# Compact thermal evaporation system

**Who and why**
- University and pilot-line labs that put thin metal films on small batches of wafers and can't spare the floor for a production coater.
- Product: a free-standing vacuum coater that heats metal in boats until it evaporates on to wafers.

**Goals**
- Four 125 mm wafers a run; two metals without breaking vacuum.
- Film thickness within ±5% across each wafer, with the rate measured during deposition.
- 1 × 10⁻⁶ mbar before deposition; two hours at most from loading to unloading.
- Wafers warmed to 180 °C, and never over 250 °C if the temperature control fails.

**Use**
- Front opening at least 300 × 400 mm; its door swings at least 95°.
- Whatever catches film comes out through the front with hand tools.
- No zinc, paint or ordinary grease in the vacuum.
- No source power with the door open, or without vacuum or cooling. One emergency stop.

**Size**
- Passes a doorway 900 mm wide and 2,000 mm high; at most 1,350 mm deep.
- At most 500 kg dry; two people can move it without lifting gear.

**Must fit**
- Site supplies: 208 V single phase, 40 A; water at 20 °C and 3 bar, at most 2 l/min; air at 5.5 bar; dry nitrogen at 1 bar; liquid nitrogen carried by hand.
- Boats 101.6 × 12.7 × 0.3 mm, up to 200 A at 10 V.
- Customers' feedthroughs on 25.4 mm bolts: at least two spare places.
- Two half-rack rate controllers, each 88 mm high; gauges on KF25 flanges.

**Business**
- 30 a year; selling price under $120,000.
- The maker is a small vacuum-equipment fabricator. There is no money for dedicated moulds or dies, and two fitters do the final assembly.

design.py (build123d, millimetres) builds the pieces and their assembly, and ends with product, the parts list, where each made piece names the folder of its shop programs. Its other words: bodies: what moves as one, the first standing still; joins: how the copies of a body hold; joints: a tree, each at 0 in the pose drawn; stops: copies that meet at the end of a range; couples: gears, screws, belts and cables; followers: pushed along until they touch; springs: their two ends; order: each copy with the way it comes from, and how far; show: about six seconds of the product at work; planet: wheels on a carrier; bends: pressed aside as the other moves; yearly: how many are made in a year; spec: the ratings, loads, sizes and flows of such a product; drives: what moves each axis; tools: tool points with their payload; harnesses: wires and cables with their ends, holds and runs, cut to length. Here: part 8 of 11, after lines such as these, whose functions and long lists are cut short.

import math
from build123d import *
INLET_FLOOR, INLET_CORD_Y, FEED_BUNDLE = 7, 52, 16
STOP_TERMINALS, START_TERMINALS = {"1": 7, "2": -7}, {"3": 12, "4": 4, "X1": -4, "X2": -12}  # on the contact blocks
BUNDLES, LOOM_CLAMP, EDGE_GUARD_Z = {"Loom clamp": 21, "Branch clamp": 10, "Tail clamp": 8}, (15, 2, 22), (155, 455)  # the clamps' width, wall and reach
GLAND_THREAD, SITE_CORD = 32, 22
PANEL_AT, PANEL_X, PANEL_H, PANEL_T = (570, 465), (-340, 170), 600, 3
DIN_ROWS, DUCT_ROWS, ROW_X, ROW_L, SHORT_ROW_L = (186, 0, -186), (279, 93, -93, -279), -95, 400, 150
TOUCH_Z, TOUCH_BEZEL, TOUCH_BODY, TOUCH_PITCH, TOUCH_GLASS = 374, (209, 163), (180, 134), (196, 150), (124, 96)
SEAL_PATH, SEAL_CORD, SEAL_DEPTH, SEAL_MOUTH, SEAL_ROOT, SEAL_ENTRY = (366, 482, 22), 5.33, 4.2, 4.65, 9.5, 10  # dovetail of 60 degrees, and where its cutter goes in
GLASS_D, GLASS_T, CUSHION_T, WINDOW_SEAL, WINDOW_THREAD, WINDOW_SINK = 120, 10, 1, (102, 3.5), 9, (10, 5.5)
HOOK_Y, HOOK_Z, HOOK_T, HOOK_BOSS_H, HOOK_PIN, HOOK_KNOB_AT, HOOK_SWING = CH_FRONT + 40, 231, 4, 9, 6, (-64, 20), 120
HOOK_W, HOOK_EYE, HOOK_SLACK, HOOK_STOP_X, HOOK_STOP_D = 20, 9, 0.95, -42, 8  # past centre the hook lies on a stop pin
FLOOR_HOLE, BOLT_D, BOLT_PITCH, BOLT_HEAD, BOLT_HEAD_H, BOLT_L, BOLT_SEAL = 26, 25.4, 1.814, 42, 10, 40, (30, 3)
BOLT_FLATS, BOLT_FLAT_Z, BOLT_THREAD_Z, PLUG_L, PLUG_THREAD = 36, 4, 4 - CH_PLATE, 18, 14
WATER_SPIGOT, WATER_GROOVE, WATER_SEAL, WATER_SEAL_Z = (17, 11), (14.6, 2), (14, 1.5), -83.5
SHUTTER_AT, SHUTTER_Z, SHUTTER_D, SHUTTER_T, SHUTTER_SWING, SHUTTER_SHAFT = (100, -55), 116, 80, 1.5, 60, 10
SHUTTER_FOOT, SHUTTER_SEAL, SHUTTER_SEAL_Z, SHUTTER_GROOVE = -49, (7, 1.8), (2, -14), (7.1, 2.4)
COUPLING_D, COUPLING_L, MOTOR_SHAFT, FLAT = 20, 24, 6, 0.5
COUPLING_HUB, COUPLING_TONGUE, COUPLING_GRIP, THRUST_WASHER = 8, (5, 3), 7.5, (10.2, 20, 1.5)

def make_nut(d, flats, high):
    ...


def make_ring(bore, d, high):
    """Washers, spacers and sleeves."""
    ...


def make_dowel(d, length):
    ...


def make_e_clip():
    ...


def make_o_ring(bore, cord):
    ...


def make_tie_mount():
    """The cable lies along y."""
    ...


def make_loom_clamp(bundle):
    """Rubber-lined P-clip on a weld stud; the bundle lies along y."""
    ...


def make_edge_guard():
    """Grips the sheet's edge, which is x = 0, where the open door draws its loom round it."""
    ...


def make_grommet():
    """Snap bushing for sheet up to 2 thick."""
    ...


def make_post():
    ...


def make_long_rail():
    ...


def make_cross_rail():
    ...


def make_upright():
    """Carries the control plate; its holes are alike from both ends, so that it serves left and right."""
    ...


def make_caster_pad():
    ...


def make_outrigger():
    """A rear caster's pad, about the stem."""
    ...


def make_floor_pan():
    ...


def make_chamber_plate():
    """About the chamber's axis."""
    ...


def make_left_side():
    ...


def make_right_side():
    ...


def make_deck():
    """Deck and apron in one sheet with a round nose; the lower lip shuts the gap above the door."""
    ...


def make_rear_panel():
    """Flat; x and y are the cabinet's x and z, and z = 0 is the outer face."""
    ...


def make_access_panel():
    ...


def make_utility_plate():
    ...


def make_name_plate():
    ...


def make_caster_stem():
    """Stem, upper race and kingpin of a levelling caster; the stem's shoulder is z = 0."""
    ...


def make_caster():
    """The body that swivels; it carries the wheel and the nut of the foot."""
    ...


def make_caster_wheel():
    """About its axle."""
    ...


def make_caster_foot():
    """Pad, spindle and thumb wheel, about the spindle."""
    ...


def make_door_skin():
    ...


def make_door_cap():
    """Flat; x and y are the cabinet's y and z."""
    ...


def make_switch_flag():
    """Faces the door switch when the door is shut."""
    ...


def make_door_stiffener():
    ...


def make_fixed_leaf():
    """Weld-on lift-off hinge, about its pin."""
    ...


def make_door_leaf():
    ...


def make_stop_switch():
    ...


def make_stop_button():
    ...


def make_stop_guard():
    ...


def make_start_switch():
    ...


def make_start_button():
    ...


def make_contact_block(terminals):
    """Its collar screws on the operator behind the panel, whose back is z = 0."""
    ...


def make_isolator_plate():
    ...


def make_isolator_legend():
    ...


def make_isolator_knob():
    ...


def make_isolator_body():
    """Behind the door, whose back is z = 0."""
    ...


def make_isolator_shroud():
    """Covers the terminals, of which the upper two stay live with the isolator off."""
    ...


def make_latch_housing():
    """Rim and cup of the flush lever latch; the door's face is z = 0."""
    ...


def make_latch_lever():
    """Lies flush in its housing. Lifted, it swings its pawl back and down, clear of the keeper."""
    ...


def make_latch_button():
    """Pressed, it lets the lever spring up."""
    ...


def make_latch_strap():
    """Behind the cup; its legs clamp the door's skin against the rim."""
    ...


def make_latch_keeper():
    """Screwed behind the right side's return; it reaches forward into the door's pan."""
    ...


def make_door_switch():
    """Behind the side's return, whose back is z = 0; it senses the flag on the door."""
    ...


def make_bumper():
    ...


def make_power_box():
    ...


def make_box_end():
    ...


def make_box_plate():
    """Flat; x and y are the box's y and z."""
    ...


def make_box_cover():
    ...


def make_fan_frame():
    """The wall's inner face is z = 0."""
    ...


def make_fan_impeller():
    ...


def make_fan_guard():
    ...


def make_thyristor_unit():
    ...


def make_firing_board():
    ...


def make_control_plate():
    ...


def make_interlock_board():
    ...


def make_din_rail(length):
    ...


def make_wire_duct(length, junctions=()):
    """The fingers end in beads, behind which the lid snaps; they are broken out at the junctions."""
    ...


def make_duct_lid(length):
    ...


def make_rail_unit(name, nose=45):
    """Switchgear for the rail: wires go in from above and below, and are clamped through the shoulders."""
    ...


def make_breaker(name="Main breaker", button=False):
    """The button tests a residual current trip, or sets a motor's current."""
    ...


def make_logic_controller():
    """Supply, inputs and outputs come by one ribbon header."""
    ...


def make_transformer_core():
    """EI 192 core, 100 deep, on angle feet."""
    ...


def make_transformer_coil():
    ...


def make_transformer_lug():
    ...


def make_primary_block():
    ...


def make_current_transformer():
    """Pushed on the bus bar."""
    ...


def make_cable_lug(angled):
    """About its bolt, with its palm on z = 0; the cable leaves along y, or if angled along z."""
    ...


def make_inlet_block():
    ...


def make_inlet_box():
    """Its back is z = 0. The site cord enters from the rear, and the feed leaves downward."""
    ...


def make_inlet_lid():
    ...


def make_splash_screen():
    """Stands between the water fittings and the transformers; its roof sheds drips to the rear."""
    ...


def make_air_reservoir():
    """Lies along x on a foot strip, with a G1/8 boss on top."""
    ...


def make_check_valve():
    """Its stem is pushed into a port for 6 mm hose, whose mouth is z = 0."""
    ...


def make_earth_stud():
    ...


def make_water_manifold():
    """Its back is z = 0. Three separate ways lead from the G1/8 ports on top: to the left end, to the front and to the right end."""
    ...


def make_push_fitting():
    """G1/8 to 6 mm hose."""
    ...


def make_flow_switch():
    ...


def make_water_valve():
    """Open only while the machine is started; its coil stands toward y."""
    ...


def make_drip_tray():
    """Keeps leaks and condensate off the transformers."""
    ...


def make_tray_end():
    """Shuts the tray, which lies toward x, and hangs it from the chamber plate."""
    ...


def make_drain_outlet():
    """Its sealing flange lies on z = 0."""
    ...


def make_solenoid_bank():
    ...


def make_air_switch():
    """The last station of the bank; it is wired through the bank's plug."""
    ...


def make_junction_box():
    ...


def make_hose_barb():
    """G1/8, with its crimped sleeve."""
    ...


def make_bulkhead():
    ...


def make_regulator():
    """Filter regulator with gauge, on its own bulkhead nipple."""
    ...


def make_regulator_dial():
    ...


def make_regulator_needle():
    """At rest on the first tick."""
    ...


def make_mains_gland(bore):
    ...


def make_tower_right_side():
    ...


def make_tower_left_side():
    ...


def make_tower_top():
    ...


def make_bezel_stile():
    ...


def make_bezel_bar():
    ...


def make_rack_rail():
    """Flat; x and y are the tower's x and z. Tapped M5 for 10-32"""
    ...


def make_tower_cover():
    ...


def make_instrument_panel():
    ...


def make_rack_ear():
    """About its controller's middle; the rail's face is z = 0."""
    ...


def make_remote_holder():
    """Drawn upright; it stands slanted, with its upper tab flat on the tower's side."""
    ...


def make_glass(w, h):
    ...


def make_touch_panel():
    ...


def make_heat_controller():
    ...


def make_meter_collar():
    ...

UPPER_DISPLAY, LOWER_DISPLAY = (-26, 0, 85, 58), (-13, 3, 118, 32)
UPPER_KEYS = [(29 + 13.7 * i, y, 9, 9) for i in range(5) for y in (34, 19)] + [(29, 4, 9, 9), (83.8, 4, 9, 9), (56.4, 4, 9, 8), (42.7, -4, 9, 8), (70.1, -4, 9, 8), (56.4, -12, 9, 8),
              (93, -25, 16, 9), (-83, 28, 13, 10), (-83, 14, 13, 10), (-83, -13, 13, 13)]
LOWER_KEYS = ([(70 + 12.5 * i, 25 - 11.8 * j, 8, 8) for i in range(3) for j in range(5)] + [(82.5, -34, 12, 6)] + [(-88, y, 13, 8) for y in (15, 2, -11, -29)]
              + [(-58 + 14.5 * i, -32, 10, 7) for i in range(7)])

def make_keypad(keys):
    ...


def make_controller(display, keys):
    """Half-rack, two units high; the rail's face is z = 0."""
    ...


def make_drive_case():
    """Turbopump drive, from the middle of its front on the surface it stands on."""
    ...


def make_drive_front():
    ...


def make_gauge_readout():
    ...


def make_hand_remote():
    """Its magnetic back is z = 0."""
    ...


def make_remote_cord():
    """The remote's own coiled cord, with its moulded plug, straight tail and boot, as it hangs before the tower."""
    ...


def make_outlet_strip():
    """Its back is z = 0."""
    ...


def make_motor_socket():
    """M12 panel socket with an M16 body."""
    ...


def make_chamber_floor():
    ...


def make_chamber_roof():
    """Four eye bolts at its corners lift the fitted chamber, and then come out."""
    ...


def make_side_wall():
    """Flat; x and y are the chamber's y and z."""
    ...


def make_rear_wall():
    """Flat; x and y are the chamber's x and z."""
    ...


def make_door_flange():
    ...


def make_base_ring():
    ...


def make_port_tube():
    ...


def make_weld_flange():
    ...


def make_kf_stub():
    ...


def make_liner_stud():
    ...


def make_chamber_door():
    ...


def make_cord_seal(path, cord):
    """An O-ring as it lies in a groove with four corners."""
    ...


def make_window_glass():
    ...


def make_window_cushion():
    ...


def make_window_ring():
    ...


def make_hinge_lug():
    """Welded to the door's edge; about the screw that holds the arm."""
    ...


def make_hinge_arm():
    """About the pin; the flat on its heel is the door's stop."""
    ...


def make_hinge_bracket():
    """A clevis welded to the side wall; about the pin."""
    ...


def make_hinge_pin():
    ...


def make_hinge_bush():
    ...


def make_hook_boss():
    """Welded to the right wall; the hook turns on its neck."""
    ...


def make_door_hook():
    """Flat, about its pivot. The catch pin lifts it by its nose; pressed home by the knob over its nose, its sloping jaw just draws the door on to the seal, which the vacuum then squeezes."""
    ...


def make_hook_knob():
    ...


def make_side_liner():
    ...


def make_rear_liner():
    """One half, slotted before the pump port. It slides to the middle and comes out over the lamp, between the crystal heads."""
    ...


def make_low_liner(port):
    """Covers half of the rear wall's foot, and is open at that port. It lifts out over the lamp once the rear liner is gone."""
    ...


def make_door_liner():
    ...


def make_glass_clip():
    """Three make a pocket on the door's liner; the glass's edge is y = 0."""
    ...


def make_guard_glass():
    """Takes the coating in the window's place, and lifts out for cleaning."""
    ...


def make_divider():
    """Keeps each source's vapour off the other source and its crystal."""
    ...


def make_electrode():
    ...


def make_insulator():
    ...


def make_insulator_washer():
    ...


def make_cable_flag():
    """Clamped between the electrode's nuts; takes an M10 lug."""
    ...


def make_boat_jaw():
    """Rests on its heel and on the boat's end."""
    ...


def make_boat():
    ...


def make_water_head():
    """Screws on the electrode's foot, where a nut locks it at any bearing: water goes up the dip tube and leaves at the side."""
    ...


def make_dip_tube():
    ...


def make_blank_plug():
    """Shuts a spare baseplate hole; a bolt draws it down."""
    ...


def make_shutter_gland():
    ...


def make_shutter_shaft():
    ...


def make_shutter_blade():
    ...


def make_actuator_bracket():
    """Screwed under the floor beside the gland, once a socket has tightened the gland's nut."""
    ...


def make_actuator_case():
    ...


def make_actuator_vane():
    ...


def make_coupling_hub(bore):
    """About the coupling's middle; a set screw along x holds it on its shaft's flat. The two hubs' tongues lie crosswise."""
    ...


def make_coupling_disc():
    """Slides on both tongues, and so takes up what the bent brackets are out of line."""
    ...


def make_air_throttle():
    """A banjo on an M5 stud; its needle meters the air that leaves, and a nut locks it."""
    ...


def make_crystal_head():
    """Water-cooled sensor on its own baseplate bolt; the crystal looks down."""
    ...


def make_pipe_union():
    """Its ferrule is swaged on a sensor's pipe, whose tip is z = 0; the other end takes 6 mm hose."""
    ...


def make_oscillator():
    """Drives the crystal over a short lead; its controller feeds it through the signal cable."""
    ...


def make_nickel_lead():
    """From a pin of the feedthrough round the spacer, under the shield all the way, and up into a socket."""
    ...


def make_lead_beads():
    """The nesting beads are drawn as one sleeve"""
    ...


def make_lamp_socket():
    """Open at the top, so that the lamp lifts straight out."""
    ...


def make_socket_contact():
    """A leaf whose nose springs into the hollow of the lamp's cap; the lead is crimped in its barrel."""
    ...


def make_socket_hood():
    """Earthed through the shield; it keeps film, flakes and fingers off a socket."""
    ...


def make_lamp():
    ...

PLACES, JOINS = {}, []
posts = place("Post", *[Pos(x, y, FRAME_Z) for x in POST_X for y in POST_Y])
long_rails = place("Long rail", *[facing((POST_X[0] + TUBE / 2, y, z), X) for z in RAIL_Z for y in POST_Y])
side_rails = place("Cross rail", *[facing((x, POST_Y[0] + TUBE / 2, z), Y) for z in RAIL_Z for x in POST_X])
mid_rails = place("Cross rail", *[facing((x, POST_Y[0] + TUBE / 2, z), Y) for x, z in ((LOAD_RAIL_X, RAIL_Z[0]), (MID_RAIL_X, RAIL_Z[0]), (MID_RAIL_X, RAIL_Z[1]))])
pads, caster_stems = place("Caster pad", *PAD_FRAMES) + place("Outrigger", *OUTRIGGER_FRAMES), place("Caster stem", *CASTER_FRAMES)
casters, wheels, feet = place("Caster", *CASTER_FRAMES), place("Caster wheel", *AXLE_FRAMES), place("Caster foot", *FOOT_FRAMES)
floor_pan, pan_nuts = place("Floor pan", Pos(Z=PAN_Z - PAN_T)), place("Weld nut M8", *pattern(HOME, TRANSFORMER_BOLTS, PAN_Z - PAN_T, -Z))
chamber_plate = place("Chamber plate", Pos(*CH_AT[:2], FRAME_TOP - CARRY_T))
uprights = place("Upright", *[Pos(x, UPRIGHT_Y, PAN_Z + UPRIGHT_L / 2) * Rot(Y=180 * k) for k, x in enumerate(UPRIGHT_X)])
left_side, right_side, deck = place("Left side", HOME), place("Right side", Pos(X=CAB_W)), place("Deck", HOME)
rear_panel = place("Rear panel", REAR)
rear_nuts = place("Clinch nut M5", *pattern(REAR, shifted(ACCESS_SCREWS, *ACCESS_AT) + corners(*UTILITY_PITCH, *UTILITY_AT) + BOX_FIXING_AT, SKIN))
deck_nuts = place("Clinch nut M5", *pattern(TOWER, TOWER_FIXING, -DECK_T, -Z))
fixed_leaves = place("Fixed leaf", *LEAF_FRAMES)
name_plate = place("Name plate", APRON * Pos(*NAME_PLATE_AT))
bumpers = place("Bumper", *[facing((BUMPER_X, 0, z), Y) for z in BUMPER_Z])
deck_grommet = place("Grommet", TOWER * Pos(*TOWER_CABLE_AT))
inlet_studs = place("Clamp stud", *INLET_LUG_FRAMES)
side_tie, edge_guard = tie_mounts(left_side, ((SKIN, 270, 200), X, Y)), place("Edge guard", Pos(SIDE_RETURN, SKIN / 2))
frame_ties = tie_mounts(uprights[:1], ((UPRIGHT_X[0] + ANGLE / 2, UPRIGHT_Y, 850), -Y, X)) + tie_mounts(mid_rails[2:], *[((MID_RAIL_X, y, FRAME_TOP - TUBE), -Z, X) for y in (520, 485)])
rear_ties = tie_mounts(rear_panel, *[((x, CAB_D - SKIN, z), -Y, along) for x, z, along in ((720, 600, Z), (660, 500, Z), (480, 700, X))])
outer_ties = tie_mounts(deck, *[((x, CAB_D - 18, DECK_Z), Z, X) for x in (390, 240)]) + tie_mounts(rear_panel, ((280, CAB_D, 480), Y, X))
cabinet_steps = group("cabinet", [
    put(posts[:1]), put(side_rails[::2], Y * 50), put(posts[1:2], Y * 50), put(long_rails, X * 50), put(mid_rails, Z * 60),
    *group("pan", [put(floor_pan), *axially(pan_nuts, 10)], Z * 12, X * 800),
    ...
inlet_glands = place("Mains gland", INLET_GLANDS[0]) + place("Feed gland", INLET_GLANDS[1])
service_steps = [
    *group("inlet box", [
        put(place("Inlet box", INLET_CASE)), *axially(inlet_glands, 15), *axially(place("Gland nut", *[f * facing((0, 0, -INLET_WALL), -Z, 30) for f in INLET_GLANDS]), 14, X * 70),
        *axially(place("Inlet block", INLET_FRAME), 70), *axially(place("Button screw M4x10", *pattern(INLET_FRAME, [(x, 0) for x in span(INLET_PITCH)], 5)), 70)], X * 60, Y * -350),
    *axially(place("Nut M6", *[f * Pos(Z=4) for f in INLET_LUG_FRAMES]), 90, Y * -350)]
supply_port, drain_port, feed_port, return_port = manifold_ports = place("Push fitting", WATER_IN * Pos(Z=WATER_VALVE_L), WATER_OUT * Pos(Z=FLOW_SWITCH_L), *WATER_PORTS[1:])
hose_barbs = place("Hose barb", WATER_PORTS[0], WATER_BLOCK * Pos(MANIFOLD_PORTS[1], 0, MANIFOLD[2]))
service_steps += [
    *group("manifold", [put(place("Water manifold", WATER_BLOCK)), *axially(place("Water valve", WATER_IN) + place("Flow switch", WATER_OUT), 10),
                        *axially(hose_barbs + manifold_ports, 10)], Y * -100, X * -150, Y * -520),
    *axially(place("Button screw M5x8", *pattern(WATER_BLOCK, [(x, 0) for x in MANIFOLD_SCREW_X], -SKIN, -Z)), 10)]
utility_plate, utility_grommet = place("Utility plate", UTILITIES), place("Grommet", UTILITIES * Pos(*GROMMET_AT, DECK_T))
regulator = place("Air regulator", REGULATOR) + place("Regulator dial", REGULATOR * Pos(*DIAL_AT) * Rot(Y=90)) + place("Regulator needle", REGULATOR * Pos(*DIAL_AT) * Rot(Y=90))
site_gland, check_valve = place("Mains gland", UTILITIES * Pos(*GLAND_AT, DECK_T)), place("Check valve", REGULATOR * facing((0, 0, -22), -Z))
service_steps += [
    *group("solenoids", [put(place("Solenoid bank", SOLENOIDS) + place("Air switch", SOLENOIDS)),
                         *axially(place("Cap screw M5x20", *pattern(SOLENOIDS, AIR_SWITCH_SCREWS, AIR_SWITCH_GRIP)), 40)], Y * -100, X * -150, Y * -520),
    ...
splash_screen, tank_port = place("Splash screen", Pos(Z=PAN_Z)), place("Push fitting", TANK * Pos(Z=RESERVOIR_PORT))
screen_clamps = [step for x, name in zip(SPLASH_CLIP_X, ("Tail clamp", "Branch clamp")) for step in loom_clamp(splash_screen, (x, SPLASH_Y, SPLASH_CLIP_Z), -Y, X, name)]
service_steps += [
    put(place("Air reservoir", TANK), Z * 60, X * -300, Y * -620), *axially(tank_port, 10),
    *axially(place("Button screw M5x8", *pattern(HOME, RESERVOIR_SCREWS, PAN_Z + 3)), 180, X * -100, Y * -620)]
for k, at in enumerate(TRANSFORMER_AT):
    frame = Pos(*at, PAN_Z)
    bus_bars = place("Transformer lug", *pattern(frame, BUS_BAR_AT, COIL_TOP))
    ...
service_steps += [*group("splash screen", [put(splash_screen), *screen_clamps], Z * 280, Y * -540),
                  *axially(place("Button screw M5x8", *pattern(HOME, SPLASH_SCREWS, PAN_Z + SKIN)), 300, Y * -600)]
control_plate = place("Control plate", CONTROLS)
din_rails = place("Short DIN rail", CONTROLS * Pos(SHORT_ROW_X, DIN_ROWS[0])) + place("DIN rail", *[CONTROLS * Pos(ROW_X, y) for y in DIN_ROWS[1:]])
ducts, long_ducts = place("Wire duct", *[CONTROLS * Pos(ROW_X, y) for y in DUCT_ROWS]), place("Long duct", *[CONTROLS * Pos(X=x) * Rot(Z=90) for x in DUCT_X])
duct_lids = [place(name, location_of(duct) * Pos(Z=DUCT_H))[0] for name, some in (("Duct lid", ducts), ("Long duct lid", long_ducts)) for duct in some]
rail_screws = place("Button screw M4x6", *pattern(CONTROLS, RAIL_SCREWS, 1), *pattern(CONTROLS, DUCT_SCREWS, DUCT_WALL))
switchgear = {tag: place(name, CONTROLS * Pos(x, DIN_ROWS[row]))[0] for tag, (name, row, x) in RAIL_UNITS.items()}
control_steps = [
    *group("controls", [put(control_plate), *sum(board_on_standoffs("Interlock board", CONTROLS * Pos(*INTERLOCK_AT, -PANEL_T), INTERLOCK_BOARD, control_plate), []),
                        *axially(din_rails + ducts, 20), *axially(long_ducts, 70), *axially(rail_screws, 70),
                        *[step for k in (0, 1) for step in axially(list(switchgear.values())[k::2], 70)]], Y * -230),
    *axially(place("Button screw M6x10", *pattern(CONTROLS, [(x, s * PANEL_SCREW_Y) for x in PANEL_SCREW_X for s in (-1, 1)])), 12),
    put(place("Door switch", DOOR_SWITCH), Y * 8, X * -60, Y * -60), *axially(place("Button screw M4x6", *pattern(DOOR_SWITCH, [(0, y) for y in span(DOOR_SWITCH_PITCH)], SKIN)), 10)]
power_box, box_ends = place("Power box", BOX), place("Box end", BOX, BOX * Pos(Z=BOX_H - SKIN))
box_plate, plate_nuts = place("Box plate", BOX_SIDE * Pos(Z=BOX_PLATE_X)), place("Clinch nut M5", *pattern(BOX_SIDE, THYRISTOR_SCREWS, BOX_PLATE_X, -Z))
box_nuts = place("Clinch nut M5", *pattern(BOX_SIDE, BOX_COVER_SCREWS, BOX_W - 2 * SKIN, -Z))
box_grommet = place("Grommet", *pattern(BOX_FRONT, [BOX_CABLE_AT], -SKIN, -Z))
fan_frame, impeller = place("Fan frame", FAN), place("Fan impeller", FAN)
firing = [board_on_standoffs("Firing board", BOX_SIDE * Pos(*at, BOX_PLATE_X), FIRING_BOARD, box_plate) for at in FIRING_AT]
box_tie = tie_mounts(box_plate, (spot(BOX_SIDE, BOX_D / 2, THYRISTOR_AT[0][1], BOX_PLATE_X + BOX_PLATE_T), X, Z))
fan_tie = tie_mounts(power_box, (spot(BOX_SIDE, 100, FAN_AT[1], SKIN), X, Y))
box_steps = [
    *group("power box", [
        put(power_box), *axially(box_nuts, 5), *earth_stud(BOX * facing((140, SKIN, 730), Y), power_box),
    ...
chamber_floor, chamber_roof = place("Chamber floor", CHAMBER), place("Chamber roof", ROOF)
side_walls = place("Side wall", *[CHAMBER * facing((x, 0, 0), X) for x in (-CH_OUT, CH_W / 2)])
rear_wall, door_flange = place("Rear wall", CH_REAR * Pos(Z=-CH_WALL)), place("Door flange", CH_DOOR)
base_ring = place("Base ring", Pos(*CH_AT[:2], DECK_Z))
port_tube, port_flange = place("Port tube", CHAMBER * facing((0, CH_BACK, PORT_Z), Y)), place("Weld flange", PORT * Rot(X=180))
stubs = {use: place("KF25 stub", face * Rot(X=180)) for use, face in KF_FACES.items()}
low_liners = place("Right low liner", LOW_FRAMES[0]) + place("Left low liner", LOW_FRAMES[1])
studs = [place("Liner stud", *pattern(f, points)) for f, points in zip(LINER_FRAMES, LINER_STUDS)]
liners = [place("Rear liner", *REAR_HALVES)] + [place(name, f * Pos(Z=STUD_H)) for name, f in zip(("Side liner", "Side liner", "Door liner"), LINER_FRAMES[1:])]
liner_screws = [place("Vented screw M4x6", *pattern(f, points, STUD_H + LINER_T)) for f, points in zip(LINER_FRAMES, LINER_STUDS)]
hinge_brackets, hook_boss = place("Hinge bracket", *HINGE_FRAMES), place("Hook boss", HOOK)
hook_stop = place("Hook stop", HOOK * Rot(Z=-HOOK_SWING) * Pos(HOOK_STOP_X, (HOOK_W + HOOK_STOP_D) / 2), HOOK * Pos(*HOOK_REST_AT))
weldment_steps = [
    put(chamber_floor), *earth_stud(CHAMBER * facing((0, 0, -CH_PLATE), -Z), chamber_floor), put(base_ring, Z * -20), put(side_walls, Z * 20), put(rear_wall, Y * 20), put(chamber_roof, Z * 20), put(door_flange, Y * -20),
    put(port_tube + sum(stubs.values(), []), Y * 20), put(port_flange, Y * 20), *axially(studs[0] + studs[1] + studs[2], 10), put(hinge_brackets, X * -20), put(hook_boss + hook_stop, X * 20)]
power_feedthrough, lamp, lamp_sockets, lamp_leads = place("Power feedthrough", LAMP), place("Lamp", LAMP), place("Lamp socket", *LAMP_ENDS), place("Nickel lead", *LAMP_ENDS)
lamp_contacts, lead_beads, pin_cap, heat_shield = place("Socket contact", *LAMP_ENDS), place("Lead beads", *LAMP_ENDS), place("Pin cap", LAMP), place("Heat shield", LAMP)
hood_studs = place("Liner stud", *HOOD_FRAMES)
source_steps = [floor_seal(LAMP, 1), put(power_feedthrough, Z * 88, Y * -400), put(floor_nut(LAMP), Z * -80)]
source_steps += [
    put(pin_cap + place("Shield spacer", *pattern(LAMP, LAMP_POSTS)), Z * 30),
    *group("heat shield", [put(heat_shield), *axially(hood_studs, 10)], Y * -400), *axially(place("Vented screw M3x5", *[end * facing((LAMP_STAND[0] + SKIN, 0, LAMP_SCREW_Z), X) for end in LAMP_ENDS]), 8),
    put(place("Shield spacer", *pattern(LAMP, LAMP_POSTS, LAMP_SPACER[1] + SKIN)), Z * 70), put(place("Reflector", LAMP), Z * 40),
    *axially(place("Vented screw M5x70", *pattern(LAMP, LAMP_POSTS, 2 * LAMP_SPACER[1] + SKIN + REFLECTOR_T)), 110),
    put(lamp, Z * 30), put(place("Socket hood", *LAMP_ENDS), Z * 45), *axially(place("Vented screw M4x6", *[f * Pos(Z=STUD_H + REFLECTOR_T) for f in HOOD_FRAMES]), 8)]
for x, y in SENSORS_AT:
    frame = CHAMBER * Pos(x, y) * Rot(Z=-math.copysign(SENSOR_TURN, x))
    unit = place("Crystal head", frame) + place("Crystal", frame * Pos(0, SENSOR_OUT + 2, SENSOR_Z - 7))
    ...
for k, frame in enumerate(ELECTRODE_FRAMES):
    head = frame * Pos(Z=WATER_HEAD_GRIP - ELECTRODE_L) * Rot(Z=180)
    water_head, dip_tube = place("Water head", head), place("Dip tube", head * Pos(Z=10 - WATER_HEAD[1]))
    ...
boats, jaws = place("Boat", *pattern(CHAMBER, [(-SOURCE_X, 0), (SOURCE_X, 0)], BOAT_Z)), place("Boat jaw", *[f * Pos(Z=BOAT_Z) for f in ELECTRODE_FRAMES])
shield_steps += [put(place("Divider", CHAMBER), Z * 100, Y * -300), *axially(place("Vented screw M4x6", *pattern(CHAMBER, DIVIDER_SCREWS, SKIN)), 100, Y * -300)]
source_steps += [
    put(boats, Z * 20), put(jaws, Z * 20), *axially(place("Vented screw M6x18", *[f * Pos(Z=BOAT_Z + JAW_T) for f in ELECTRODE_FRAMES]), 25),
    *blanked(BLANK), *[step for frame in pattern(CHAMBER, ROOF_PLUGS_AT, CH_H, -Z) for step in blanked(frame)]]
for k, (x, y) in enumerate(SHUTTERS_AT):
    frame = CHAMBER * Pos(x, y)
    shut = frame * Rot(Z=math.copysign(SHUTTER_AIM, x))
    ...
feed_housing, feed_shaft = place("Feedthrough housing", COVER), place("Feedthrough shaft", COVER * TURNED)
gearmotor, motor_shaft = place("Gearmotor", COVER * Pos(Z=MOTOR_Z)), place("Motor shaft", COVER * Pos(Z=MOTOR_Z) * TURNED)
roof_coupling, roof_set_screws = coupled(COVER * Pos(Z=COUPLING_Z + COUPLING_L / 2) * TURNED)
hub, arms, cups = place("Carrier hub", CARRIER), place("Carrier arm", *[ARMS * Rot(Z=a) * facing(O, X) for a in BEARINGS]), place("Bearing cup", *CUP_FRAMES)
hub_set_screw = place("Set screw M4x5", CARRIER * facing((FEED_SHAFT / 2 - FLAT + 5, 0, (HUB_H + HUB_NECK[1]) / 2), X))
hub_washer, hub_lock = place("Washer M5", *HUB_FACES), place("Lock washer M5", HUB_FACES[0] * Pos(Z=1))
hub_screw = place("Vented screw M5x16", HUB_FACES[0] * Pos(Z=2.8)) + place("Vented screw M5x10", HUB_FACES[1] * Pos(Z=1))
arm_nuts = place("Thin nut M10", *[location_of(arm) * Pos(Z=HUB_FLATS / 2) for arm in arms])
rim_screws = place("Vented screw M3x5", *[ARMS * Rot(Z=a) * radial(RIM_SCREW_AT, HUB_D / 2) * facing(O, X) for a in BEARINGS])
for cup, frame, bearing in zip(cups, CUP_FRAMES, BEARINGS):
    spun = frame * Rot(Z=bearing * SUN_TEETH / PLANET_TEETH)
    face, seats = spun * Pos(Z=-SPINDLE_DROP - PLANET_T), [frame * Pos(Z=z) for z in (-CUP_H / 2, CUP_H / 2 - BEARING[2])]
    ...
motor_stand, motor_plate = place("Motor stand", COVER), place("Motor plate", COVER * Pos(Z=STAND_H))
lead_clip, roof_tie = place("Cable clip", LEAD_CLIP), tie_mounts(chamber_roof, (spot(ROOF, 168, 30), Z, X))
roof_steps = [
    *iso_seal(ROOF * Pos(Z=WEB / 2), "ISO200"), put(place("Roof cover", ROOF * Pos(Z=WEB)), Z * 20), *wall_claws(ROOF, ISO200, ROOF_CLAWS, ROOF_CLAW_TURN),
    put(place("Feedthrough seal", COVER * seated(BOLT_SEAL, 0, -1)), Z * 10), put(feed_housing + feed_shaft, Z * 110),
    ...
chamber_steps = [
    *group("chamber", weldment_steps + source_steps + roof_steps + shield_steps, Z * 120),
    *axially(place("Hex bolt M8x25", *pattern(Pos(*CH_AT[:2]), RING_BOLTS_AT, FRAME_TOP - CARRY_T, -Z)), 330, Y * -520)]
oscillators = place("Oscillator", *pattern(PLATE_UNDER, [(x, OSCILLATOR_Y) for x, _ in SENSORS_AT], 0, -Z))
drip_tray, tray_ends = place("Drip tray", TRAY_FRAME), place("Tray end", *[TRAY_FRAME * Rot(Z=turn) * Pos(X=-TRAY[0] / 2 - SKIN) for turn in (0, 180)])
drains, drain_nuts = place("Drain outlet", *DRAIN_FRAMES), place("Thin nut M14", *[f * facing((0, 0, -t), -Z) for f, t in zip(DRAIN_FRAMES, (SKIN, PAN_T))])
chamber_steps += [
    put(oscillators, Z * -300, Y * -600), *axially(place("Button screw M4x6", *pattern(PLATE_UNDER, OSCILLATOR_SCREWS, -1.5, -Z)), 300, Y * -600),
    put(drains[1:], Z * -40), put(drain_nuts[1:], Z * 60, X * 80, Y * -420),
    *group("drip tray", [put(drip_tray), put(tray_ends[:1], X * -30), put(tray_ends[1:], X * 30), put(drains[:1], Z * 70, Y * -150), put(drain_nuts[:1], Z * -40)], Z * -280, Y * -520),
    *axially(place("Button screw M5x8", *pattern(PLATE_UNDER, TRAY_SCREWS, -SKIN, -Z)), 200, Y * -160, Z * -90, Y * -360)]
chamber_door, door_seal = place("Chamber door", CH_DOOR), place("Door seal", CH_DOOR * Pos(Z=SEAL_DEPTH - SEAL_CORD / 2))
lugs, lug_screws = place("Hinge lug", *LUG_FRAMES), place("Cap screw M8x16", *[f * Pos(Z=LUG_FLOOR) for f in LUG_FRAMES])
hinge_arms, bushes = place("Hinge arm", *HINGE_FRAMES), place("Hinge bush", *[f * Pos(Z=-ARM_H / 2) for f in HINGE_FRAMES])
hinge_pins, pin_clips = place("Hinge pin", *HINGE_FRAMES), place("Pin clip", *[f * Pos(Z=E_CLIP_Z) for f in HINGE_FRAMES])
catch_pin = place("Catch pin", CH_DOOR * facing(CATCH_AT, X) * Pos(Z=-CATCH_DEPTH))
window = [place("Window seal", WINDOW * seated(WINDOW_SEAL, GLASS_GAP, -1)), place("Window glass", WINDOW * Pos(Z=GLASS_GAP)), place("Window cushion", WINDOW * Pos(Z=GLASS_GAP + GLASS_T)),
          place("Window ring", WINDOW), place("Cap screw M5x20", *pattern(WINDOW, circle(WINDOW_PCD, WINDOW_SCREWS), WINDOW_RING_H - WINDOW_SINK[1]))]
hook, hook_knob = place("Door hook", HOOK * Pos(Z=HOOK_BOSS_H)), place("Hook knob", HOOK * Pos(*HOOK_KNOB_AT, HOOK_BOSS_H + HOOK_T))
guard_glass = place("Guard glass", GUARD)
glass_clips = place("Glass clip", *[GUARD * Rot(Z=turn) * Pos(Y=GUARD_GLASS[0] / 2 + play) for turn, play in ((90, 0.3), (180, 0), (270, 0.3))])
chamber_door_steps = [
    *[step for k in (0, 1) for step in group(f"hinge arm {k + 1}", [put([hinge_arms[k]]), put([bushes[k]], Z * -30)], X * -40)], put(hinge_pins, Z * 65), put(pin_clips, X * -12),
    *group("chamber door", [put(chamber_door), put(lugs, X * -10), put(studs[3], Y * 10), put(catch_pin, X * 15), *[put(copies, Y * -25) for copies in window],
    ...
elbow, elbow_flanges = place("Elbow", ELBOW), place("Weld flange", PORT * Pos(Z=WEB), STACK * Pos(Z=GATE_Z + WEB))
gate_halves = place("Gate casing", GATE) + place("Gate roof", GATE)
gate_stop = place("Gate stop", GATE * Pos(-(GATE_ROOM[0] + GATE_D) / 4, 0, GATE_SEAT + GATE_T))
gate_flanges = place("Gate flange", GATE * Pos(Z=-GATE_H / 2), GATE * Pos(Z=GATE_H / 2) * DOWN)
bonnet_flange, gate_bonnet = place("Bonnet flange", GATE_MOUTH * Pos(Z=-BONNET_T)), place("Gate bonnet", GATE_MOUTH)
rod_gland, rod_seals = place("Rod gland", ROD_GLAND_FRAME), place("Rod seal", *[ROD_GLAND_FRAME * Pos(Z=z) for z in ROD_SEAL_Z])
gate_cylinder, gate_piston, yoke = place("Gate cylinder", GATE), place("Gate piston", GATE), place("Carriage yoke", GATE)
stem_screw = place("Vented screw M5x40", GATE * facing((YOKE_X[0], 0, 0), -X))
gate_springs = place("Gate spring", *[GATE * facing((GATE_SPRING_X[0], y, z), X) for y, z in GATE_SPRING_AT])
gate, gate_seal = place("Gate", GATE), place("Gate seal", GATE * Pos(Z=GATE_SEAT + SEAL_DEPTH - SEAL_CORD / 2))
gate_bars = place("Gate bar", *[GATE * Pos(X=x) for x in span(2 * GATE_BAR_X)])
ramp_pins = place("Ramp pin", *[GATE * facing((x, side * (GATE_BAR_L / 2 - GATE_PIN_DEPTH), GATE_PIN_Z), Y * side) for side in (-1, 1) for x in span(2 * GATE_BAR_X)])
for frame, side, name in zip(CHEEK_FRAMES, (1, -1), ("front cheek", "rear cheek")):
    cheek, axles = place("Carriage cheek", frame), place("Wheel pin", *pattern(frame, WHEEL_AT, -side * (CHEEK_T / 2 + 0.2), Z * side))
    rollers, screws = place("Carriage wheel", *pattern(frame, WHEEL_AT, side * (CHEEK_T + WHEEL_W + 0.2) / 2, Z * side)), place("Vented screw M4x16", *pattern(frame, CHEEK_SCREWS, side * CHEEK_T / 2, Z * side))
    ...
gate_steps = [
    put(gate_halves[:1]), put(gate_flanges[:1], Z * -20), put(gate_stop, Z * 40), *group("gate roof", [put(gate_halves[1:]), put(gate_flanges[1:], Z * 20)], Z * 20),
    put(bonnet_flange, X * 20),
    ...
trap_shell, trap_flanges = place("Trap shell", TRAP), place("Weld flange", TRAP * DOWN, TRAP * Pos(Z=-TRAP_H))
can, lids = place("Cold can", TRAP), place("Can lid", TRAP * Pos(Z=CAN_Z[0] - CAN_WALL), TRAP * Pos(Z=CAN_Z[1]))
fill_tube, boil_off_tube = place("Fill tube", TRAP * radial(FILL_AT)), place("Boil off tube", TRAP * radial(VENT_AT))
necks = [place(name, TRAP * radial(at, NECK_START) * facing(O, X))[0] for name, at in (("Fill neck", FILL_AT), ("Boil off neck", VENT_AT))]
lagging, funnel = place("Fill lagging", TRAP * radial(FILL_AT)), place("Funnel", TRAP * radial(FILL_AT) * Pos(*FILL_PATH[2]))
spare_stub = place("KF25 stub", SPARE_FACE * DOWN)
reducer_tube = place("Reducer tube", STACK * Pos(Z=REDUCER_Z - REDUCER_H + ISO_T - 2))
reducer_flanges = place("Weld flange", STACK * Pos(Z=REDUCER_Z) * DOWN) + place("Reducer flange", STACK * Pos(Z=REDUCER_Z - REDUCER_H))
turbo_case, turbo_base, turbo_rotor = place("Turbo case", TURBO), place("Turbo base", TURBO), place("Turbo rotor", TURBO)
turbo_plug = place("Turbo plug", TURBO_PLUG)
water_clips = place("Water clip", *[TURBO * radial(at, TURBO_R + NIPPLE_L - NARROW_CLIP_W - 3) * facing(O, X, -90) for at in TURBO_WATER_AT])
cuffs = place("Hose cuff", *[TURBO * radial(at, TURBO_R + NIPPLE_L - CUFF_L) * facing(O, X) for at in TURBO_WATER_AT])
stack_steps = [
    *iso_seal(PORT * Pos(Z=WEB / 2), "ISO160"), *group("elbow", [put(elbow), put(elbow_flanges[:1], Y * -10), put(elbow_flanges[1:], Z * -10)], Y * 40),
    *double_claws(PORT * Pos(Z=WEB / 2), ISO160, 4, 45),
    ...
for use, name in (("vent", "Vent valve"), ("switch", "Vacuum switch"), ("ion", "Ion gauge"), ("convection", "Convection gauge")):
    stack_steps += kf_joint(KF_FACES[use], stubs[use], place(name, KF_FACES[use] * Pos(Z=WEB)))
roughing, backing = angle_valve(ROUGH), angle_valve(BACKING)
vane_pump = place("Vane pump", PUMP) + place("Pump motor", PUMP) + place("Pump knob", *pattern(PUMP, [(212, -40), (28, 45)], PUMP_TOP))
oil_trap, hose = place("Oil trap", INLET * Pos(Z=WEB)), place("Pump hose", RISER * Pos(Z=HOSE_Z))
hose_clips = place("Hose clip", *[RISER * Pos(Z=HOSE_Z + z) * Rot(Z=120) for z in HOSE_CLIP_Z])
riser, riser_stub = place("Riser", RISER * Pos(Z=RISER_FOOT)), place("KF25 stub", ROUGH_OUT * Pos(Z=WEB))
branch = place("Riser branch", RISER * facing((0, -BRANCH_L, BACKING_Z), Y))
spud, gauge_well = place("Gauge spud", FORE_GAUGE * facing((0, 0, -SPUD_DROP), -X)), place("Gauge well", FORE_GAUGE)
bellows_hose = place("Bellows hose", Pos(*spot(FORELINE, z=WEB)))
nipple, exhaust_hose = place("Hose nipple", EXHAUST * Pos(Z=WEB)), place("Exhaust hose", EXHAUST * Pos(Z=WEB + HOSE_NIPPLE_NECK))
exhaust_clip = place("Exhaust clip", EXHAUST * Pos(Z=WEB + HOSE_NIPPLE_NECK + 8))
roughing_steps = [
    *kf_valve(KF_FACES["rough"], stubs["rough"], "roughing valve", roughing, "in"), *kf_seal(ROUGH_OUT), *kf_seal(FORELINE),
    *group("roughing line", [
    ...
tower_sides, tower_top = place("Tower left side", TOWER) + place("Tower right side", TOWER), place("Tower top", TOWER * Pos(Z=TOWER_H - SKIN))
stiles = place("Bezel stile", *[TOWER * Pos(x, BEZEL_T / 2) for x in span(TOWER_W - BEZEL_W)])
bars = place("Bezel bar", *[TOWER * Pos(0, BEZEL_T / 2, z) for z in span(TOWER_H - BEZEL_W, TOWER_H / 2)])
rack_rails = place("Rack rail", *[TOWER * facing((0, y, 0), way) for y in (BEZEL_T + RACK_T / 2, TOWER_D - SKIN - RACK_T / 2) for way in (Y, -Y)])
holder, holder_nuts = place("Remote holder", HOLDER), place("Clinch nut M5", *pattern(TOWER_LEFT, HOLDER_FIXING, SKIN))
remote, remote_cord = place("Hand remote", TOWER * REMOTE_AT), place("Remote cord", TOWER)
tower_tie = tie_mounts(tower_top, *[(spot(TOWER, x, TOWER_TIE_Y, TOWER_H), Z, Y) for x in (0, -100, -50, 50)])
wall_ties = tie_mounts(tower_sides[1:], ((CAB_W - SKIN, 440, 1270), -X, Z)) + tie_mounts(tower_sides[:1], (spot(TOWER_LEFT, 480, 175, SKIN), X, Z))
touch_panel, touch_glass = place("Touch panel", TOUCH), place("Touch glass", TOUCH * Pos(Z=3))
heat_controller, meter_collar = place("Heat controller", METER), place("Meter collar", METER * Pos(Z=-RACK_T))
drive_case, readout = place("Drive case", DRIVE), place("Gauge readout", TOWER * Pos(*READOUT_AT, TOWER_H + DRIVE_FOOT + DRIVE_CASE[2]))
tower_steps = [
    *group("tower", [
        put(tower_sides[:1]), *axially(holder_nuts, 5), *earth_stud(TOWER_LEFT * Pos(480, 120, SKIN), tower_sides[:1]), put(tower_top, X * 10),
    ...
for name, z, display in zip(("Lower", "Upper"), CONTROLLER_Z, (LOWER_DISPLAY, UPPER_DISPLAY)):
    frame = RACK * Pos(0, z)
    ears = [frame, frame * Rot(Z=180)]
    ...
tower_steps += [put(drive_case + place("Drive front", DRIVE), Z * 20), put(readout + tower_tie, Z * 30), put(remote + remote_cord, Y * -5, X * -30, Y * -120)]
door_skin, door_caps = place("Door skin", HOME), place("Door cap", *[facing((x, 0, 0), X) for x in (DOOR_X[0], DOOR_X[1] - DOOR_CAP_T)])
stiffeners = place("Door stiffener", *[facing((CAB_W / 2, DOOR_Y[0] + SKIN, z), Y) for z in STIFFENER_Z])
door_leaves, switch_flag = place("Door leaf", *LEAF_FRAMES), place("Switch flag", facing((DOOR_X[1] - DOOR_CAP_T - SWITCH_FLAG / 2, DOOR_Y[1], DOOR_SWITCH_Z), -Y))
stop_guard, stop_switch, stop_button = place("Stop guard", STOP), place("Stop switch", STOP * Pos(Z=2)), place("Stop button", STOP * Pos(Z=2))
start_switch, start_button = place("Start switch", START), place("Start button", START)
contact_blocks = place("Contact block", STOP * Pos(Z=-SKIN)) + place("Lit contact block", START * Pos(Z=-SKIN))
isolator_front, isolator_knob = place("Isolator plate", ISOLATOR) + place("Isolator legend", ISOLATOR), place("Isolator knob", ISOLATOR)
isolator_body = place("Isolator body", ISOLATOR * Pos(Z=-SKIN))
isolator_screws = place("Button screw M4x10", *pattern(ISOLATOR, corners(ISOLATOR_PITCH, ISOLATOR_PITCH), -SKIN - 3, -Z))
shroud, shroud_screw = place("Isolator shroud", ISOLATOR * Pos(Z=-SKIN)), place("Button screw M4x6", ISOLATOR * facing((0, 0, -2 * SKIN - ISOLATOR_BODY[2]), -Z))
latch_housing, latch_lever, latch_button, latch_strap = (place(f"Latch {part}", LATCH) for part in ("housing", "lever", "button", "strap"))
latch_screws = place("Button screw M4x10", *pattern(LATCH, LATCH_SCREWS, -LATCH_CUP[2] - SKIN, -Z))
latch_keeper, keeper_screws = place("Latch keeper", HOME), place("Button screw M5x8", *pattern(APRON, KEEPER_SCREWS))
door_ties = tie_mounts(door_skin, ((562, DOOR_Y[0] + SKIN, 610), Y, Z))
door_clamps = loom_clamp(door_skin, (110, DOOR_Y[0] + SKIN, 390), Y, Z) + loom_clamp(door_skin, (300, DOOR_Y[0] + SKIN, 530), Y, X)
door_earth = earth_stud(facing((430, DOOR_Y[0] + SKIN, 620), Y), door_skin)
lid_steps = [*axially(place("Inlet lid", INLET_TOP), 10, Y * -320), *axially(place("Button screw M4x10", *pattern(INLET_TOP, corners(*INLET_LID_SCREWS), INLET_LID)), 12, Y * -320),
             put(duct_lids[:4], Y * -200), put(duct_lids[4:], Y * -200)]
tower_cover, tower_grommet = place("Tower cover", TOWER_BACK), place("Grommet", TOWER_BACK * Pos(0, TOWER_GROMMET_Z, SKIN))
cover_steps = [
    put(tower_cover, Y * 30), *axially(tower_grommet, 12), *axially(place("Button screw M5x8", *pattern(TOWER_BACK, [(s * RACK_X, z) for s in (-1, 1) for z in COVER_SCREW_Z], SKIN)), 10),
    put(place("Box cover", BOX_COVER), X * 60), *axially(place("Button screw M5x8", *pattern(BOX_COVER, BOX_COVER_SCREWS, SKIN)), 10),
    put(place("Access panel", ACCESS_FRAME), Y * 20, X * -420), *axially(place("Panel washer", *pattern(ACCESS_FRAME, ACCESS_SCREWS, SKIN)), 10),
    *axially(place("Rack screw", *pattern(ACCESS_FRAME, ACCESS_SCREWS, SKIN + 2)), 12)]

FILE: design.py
def copies(name, piece):
    return [location * piece for location in PLACES[name]]


if __name__ == "__main__":
    assembly = Compound(children=[
        *copies("Post", make_post()),  # Post
        *copies("Long rail", make_long_rail()),  # Long rail
        *copies("Cross rail", make_cross_rail()),  # Cross rail
        *copies("Upright", make_upright()),  # Upright
        *copies("Caster pad", make_caster_pad()),  # Caster pad
        *copies("Outrigger", make_outrigger()),  # Outrigger
        *copies("Floor pan", make_floor_pan()),  # Floor pan
        *copies("Chamber plate", make_chamber_plate()),  # Chamber plate
        *copies("Left side", make_left_side()),  # Left side
        *copies("Right side", make_right_side()),  # Right side
        *copies("Deck", make_deck()),  # Deck
        *copies("Rear panel", make_rear_panel()),  # Rear panel
        *copies("Access panel", make_access_panel()),  # Access panel
        *copies("Utility plate", make_utility_plate()),  # Utility plate
        *copies("Name plate", make_name_plate()),  # Name plate
        *copies("Caster stem", make_caster_stem()),  # Caster stem
        *copies("Caster", make_caster()),  # Caster
        *copies("Caster wheel", make_caster_wheel()),  # Caster wheel
        *copies("Caster foot", make_caster_foot()),  # Caster foot
        *copies("Grommet", make_grommet()),  # Grommet
        *copies("Bumper", make_bumper()),  # Bumper
        *copies("Panel washer", make_ring(5.3, 18, 2)),  # Panel washer
        *copies("Door skin", make_door_skin()),  # Door skin
        *copies("Door cap", make_door_cap()),  # Door cap
        *copies("Door stiffener", make_door_stiffener()),  # Door stiffener
        *copies("Switch flag", make_switch_flag()),  # Switch flag
        *copies("Fixed leaf", make_fixed_leaf()),  # Fixed leaf
        *copies("Door leaf", make_door_leaf()),  # Door leaf
        *copies("Stop guard", make_stop_guard()),  # Stop guard
        *copies("Stop switch", make_stop_switch()),  # Stop switch
        *copies("Stop button", make_stop_button()),  # Stop button
        *copies("Start switch", make_start_switch()),  # Start switch
        *copies("Start button", make_start_button()),  # Start button
        *copies("Contact block", make_contact_block(STOP_TERMINALS)),  # Contact block
        *copies("Lit contact block", make_contact_block(START_TERMINALS)),  # Lit contact block
        *copies("Isolator plate", make_isolator_plate()),  # Isolator plate
        *copies("Isolator legend", make_isolator_legend()),  # Isolator legend
        *copies("Isolator knob", make_isolator_knob()),  # Isolator knob
        *copies("Isolator body", make_isolator_body()),  # Isolator body
        *copies("Isolator shroud", make_isolator_shroud()),  # Isolator shroud
        *copies("Latch housing", make_latch_housing()),  # Latch housing
        *copies("Latch lever", make_latch_lever()),  # Latch lever
        *copies("Latch button", make_latch_button()),  # Latch button
        *copies("Latch strap", make_latch_strap()),  # Latch strap
        *copies("Latch keeper", make_latch_keeper()),  # Latch keeper
        *copies("Door switch", make_door_switch()),  # Door switch
        *copies("Transformer core", make_transformer_core()),  # Transformer core
        *copies("Transformer coil", make_transformer_coil()),  # Transformer coil
        *copies("Transformer lug", make_transformer_lug()),  # Transformer lug
        *copies("Primary block", make_primary_block()),  # Primary block
        *copies("Current transformer", make_current_transformer()),  # Current transformer
        *copies("Cable lug", make_cable_lug(False)),  # Cable lug
        *copies("Angled lug", make_cable_lug(True)),  # Angled lug
        *copies("Power box", make_power_box()),  # Power box
        *copies("Box end", make_box_end()),  # Box end
        *copies("Box plate", make_box_plate()),  # Box plate
        *copies("Box cover", make_box_cover()),  # Box cover
        *copies("Fan frame", make_fan_frame()),  # Fan frame
        *copies("Fan impeller", make_fan_impeller()),  # Fan impeller
        *copies("Fan guard", make_fan_guard()),  # Fan guard
        *copies("Thyristor unit", make_thyristor_unit()),  # Thyristor unit
        *copies("Firing board", make_firing_board()),  # Firing board
        *copies("Control plate", make_control_plate()),  # Control plate
        *copies("Interlock board", make_interlock_board()),  # Interlock board
        *copies("DIN rail", make_din_rail(ROW_L)),  # DIN rail
        *copies("Short DIN rail", make_din_rail(SHORT_ROW_L)),  # Short DIN rail
        *copies("Wire duct", make_wire_duct(ROW_L)),  # Wire duct
        *copies("Long duct", make_wire_duct(PANEL_H, DUCT_ROWS)),  # Long duct
        *copies("Duct lid", make_duct_lid(ROW_L)),  # Duct lid
        *copies("Long duct lid", make_duct_lid(PANEL_H)),  # Long duct lid
        *copies("Main breaker", make_breaker()),  # Main breaker
        *copies("Branch breaker", make_breaker()),  # Branch breaker
        *copies("Control breaker", make_breaker()),  # Control breaker
        *copies("Lamp breaker", make_breaker("Lamp breaker", True)),  # Lamp breaker
        *copies("Pump breaker", make_breaker("Pump breaker", True)),  # Pump breaker
        *copies("Main contactor", make_rail_unit("Main contactor")),  # Main contactor
        *copies("Contactor", make_rail_unit("Contactor")),  # Contactor
        *copies("Heater relay", make_rail_unit("Heater relay")),  # Heater relay
        *copies("Thermal cut out", make_rail_unit("Thermal cut out")),  # Thermal cut out
        *copies("Power supply", make_rail_unit("Power supply")),  # Power supply
        *copies("Logic controller", make_logic_controller()),  # Logic controller
        *copies("Motor driver", make_rail_unit("Motor driver", 60)),  # Motor driver
        *copies("Mains terminals", make_rail_unit("Mains terminals", 16)),  # Mains terminals
        *copies("Inlet block", make_inlet_block()),  # Inlet block
        *copies("Inlet box", make_inlet_box()),  # Inlet box
        *copies("Inlet lid", make_inlet_lid()),  # Inlet lid
        *copies("Splash screen", make_splash_screen()),  # Splash screen
        *copies("Earth stud", make_earth_stud()),  # Earth stud
        *copies("Water manifold", make_water_manifold()),  # Water manifold
        *copies("Flow switch", make_flow_switch()),  # Flow switch
        *copies("Water valve", make_water_valve()),  # Water valve
        *copies("Drip tray", make_drip_tray()),  # Drip tray
        *copies("Tray end", make_tray_end()),  # Tray end
        *copies("Drain outlet", make_drain_outlet()),  # Drain outlet
        *copies("Push fitting", make_push_fitting()),  # Push fitting
        *copies("Solenoid bank", make_solenoid_bank()),  # Solenoid bank
        *copies("Air switch", make_air_switch()),  # Air switch
        *copies("Air reservoir", make_air_reservoir()),  # Air reservoir
        *copies("Check valve", make_check_valve()),  # Check valve
        *copies("Junction box", make_junction_box()),  # Junction box
        *copies("Hose barb", make_hose_barb()),  # Hose barb
        *copies("Bulkhead", make_bulkhead()),  # Bulkhead
        *copies("Air regulator", make_regulator()),  # Air regulator
        *copies("Regulator dial", make_regulator_dial()),  # Regulator dial
        *copies("Regulator needle", make_regulator_needle()),  # Regulator needle
        *copies("Mains gland", make_mains_gland(SITE_CORD)),  # Mains gland
        *copies("Feed gland", make_mains_gland(FEED_BUNDLE)),  # Feed gland
        *copies("Gland nut", make_nut(GLAND_THREAD, 41, 6)),  # Gland nut
        *copies("Tower left side", make_tower_left_side()),  # Tower left side
        *copies("Tower right side", make_tower_right_side()),  # Tower right side
        *copies("Tower top", make_tower_top()),  # Tower top
        *copies("Tower cover", make_tower_cover()),  # Tower cover
        *copies("Bezel stile", make_bezel_stile()),  # Bezel stile
        *copies("Bezel bar", make_bezel_bar()),  # Bezel bar
        *copies("Rack rail", make_rack_rail()),  # Rack rail
        *copies("Instrument panel", make_instrument_panel()),  # Instrument panel
        *copies("Rack ear", make_rack_ear()),  # Rack ear
        *copies("Remote holder", make_remote_holder()),  # Remote holder
        *copies("Touch panel", make_touch_panel()),  # Touch panel
        *copies("Touch glass", make_glass(*TOUCH_GLASS)),  # Touch glass
        *copies("Heat controller", make_heat_controller()),  # Heat controller
        *copies("Meter glass", make_glass(40, 28)),  # Meter glass
        *copies("Meter collar", make_meter_collar()),  # Meter collar
        *copies("Upper controller", make_controller(UPPER_DISPLAY, UPPER_KEYS)),  # Upper controller
        *copies("Upper keypad", make_keypad(UPPER_KEYS)),  # Upper keypad
        *copies("Upper display", make_glass(*UPPER_DISPLAY[2:])),  # Upper display
        *copies("Lower controller", make_controller(LOWER_DISPLAY, LOWER_KEYS)),  # Lower controller
        *copies("Lower keypad", make_keypad(LOWER_KEYS)),  # Lower keypad
        *copies("Lower display", make_glass(*LOWER_DISPLAY[2:])),  # Lower display
        *copies("Drive case", make_drive_case()),  # Drive case
        *copies("Drive front", make_drive_front()),  # Drive front
        *copies("Gauge readout", make_gauge_readout()),  # Gauge readout
        *copies("Hand remote", make_hand_remote()),  # Hand remote
        *copies("Remote cord", make_remote_cord()),  # Remote cord
        *copies("Tie mount", make_tie_mount()),  # Tie mount
        *copies("Loom clamp", make_loom_clamp(BUNDLES["Loom clamp"])),  # Loom clamp
        *copies("Branch clamp", make_loom_clamp(BUNDLES["Branch clamp"])),  # Branch clamp
        *copies("Tail clamp", make_loom_clamp(BUNDLES["Tail clamp"])),  # Tail clamp
        *copies("Clamp stud", make_earth_stud()),  # Clamp stud
        *copies("Edge guard", make_edge_guard()),  # Edge guard
        *copies("Outlet strip", make_outlet_strip()),  # Outlet strip
        *copies("Motor socket", make_motor_socket()),  # Motor socket
        *copies("Chamber floor", make_chamber_floor()),  # Chamber floor
        *copies("Chamber roof", make_chamber_roof()),  # Chamber roof
        *copies("Side wall", make_side_wall()),  # Side wall
        *copies("Rear wall", make_rear_wall()),  # Rear wall
        *copies("Door flange", make_door_flange()),  # Door flange
        *copies("Base ring", make_base_ring()),  # Base ring
        *copies("Port tube", make_port_tube()),  # Port tube
        *copies("Weld flange", make_weld_flange()),  # Weld flange
        *copies("KF25 stub", make_kf_stub()),  # KF25 stub
        *copies("Liner stud", make_liner_stud()),  # Liner stud
        *copies("Side liner", make_side_liner()),  # Side liner
        *copies("Rear liner", make_rear_liner()),  # Rear liner
        *copies("Right low liner", make_low_liner("rough")),  # Right low liner
        *copies("Left low liner", make_low_liner("vent")),  # Left low liner
        *copies("Door liner", make_door_liner()),  # Door liner
        *copies("Glass clip", make_glass_clip()),  # Glass clip
        *copies("Guard glass", make_guard_glass()),  # Guard glass
        *copies("Chamber door", make_chamber_door()),  # Chamber door
        *copies("Door seal", make_cord_seal(SEAL_PATH, SEAL_CORD)),  # Door seal
        *copies("Window seal", make_o_ring(*WINDOW_SEAL)),  # Window seal
        *copies("Window glass", make_window_glass()),  # Window glass
        *copies("Window cushion", make_window_cushion()),  # Window cushion
        *copies("Window ring", make_window_ring()),  # Window ring
        *copies("Hinge lug", make_hinge_lug()),  # Hinge lug
        *copies("Hinge arm", make_hinge_arm()),  # Hinge arm
        *copies("Hinge bracket", make_hinge_bracket()),  # Hinge bracket
        *copies("Hinge bush", make_hinge_bush()),  # Hinge bush
        *copies("Hinge pin", make_hinge_pin()),  # Hinge pin
        *copies("Pin clip", make_e_clip()),  # Pin clip
        *copies("Catch pin", make_dowel(HOOK_PIN, 20)),  # Catch pin
        *copies("Hook stop", make_dowel(HOOK_STOP_D, 14)),  # Hook stop
        *copies("Hook boss", make_hook_boss()),  # Hook boss
        *copies("Door hook", make_door_hook()),  # Door hook
        *copies("Hook knob", make_hook_knob()),  # Hook knob
        *copies("Electrode", make_electrode()),  # Electrode
        *copies("Insulator", make_insulator()),  # Insulator
        *copies("Insulator washer", make_insulator_washer()),  # Insulator washer
        *copies("Cable flag", make_cable_flag()),  # Cable flag
        *copies("Boat jaw", make_boat_jaw()),  # Boat jaw
        *copies("Boat", make_boat()),  # Boat
        *copies("Water head", make_water_head()),  # Water head
        *copies("Dip tube", make_dip_tube()),  # Dip tube
        *copies("Water seal", make_o_ring(*WATER_SEAL)),  # Water seal
        *copies("Divider", make_divider()),  # Divider
        *copies("Blank plug", make_blank_plug()),  # Blank plug
        *copies("Plug washer", make_ring(11, 34, 3)),  # Plug washer
        *copies("Feedthrough seal", make_o_ring(*BOLT_SEAL)),  # Feedthrough seal
        *copies("Feedthrough nut", make_nut(BOLT_D, BOLT_FLATS, 8)),  # Feedthrough nut
        *copies("Shutter gland", make_shutter_gland()),  # Shutter gland
        *copies("Shutter shaft", make_shutter_shaft()),  # Shutter shaft
        *copies("Shaft seal", make_o_ring(*SHUTTER_SEAL)),  # Shaft seal
        *copies("Shutter blade", make_shutter_blade()),  # Shutter blade
        *copies("Actuator bracket", make_actuator_bracket()),  # Actuator bracket
        *copies("Actuator case", make_actuator_case()),  # Actuator case
        *copies("Actuator vane", make_actuator_vane()),  # Actuator vane
        *copies("Driven hub", make_coupling_hub(SHUTTER_SHAFT)),  # Driven hub
        *copies("Driving hub", make_coupling_hub(MOTOR_SHAFT)),  # Driving hub
        *copies("Coupling disc", make_coupling_disc()),  # Coupling disc
        *copies("Thrust washer", make_ring(*THRUST_WASHER)),  # Thrust washer
        *copies("Air throttle", make_air_throttle()),  # Air throttle
        *copies("Crystal head", make_crystal_head()),  # Crystal head
        *copies("Crystal", make_ring(0, 14, 0.3)),  # Crystal
        *copies("Pipe union", make_pipe_union()),  # Pipe union
        *copies("Oscillator", make_oscillator()),  # Oscillator
        *copies("Lamp", make_lamp()),  # Lamp
        *copies("Lamp socket", make_lamp_socket()),  # Lamp socket
        *copies("Socket contact", make_socket_contact()),  # Socket contact
        *copies("Socket hood", make_socket_hood()),  # Socket hood
        *copies("Nickel lead", make_nickel_lead()),  # Nickel lead
        *copies("Lead beads", make_lead_beads()),  # Lead beads
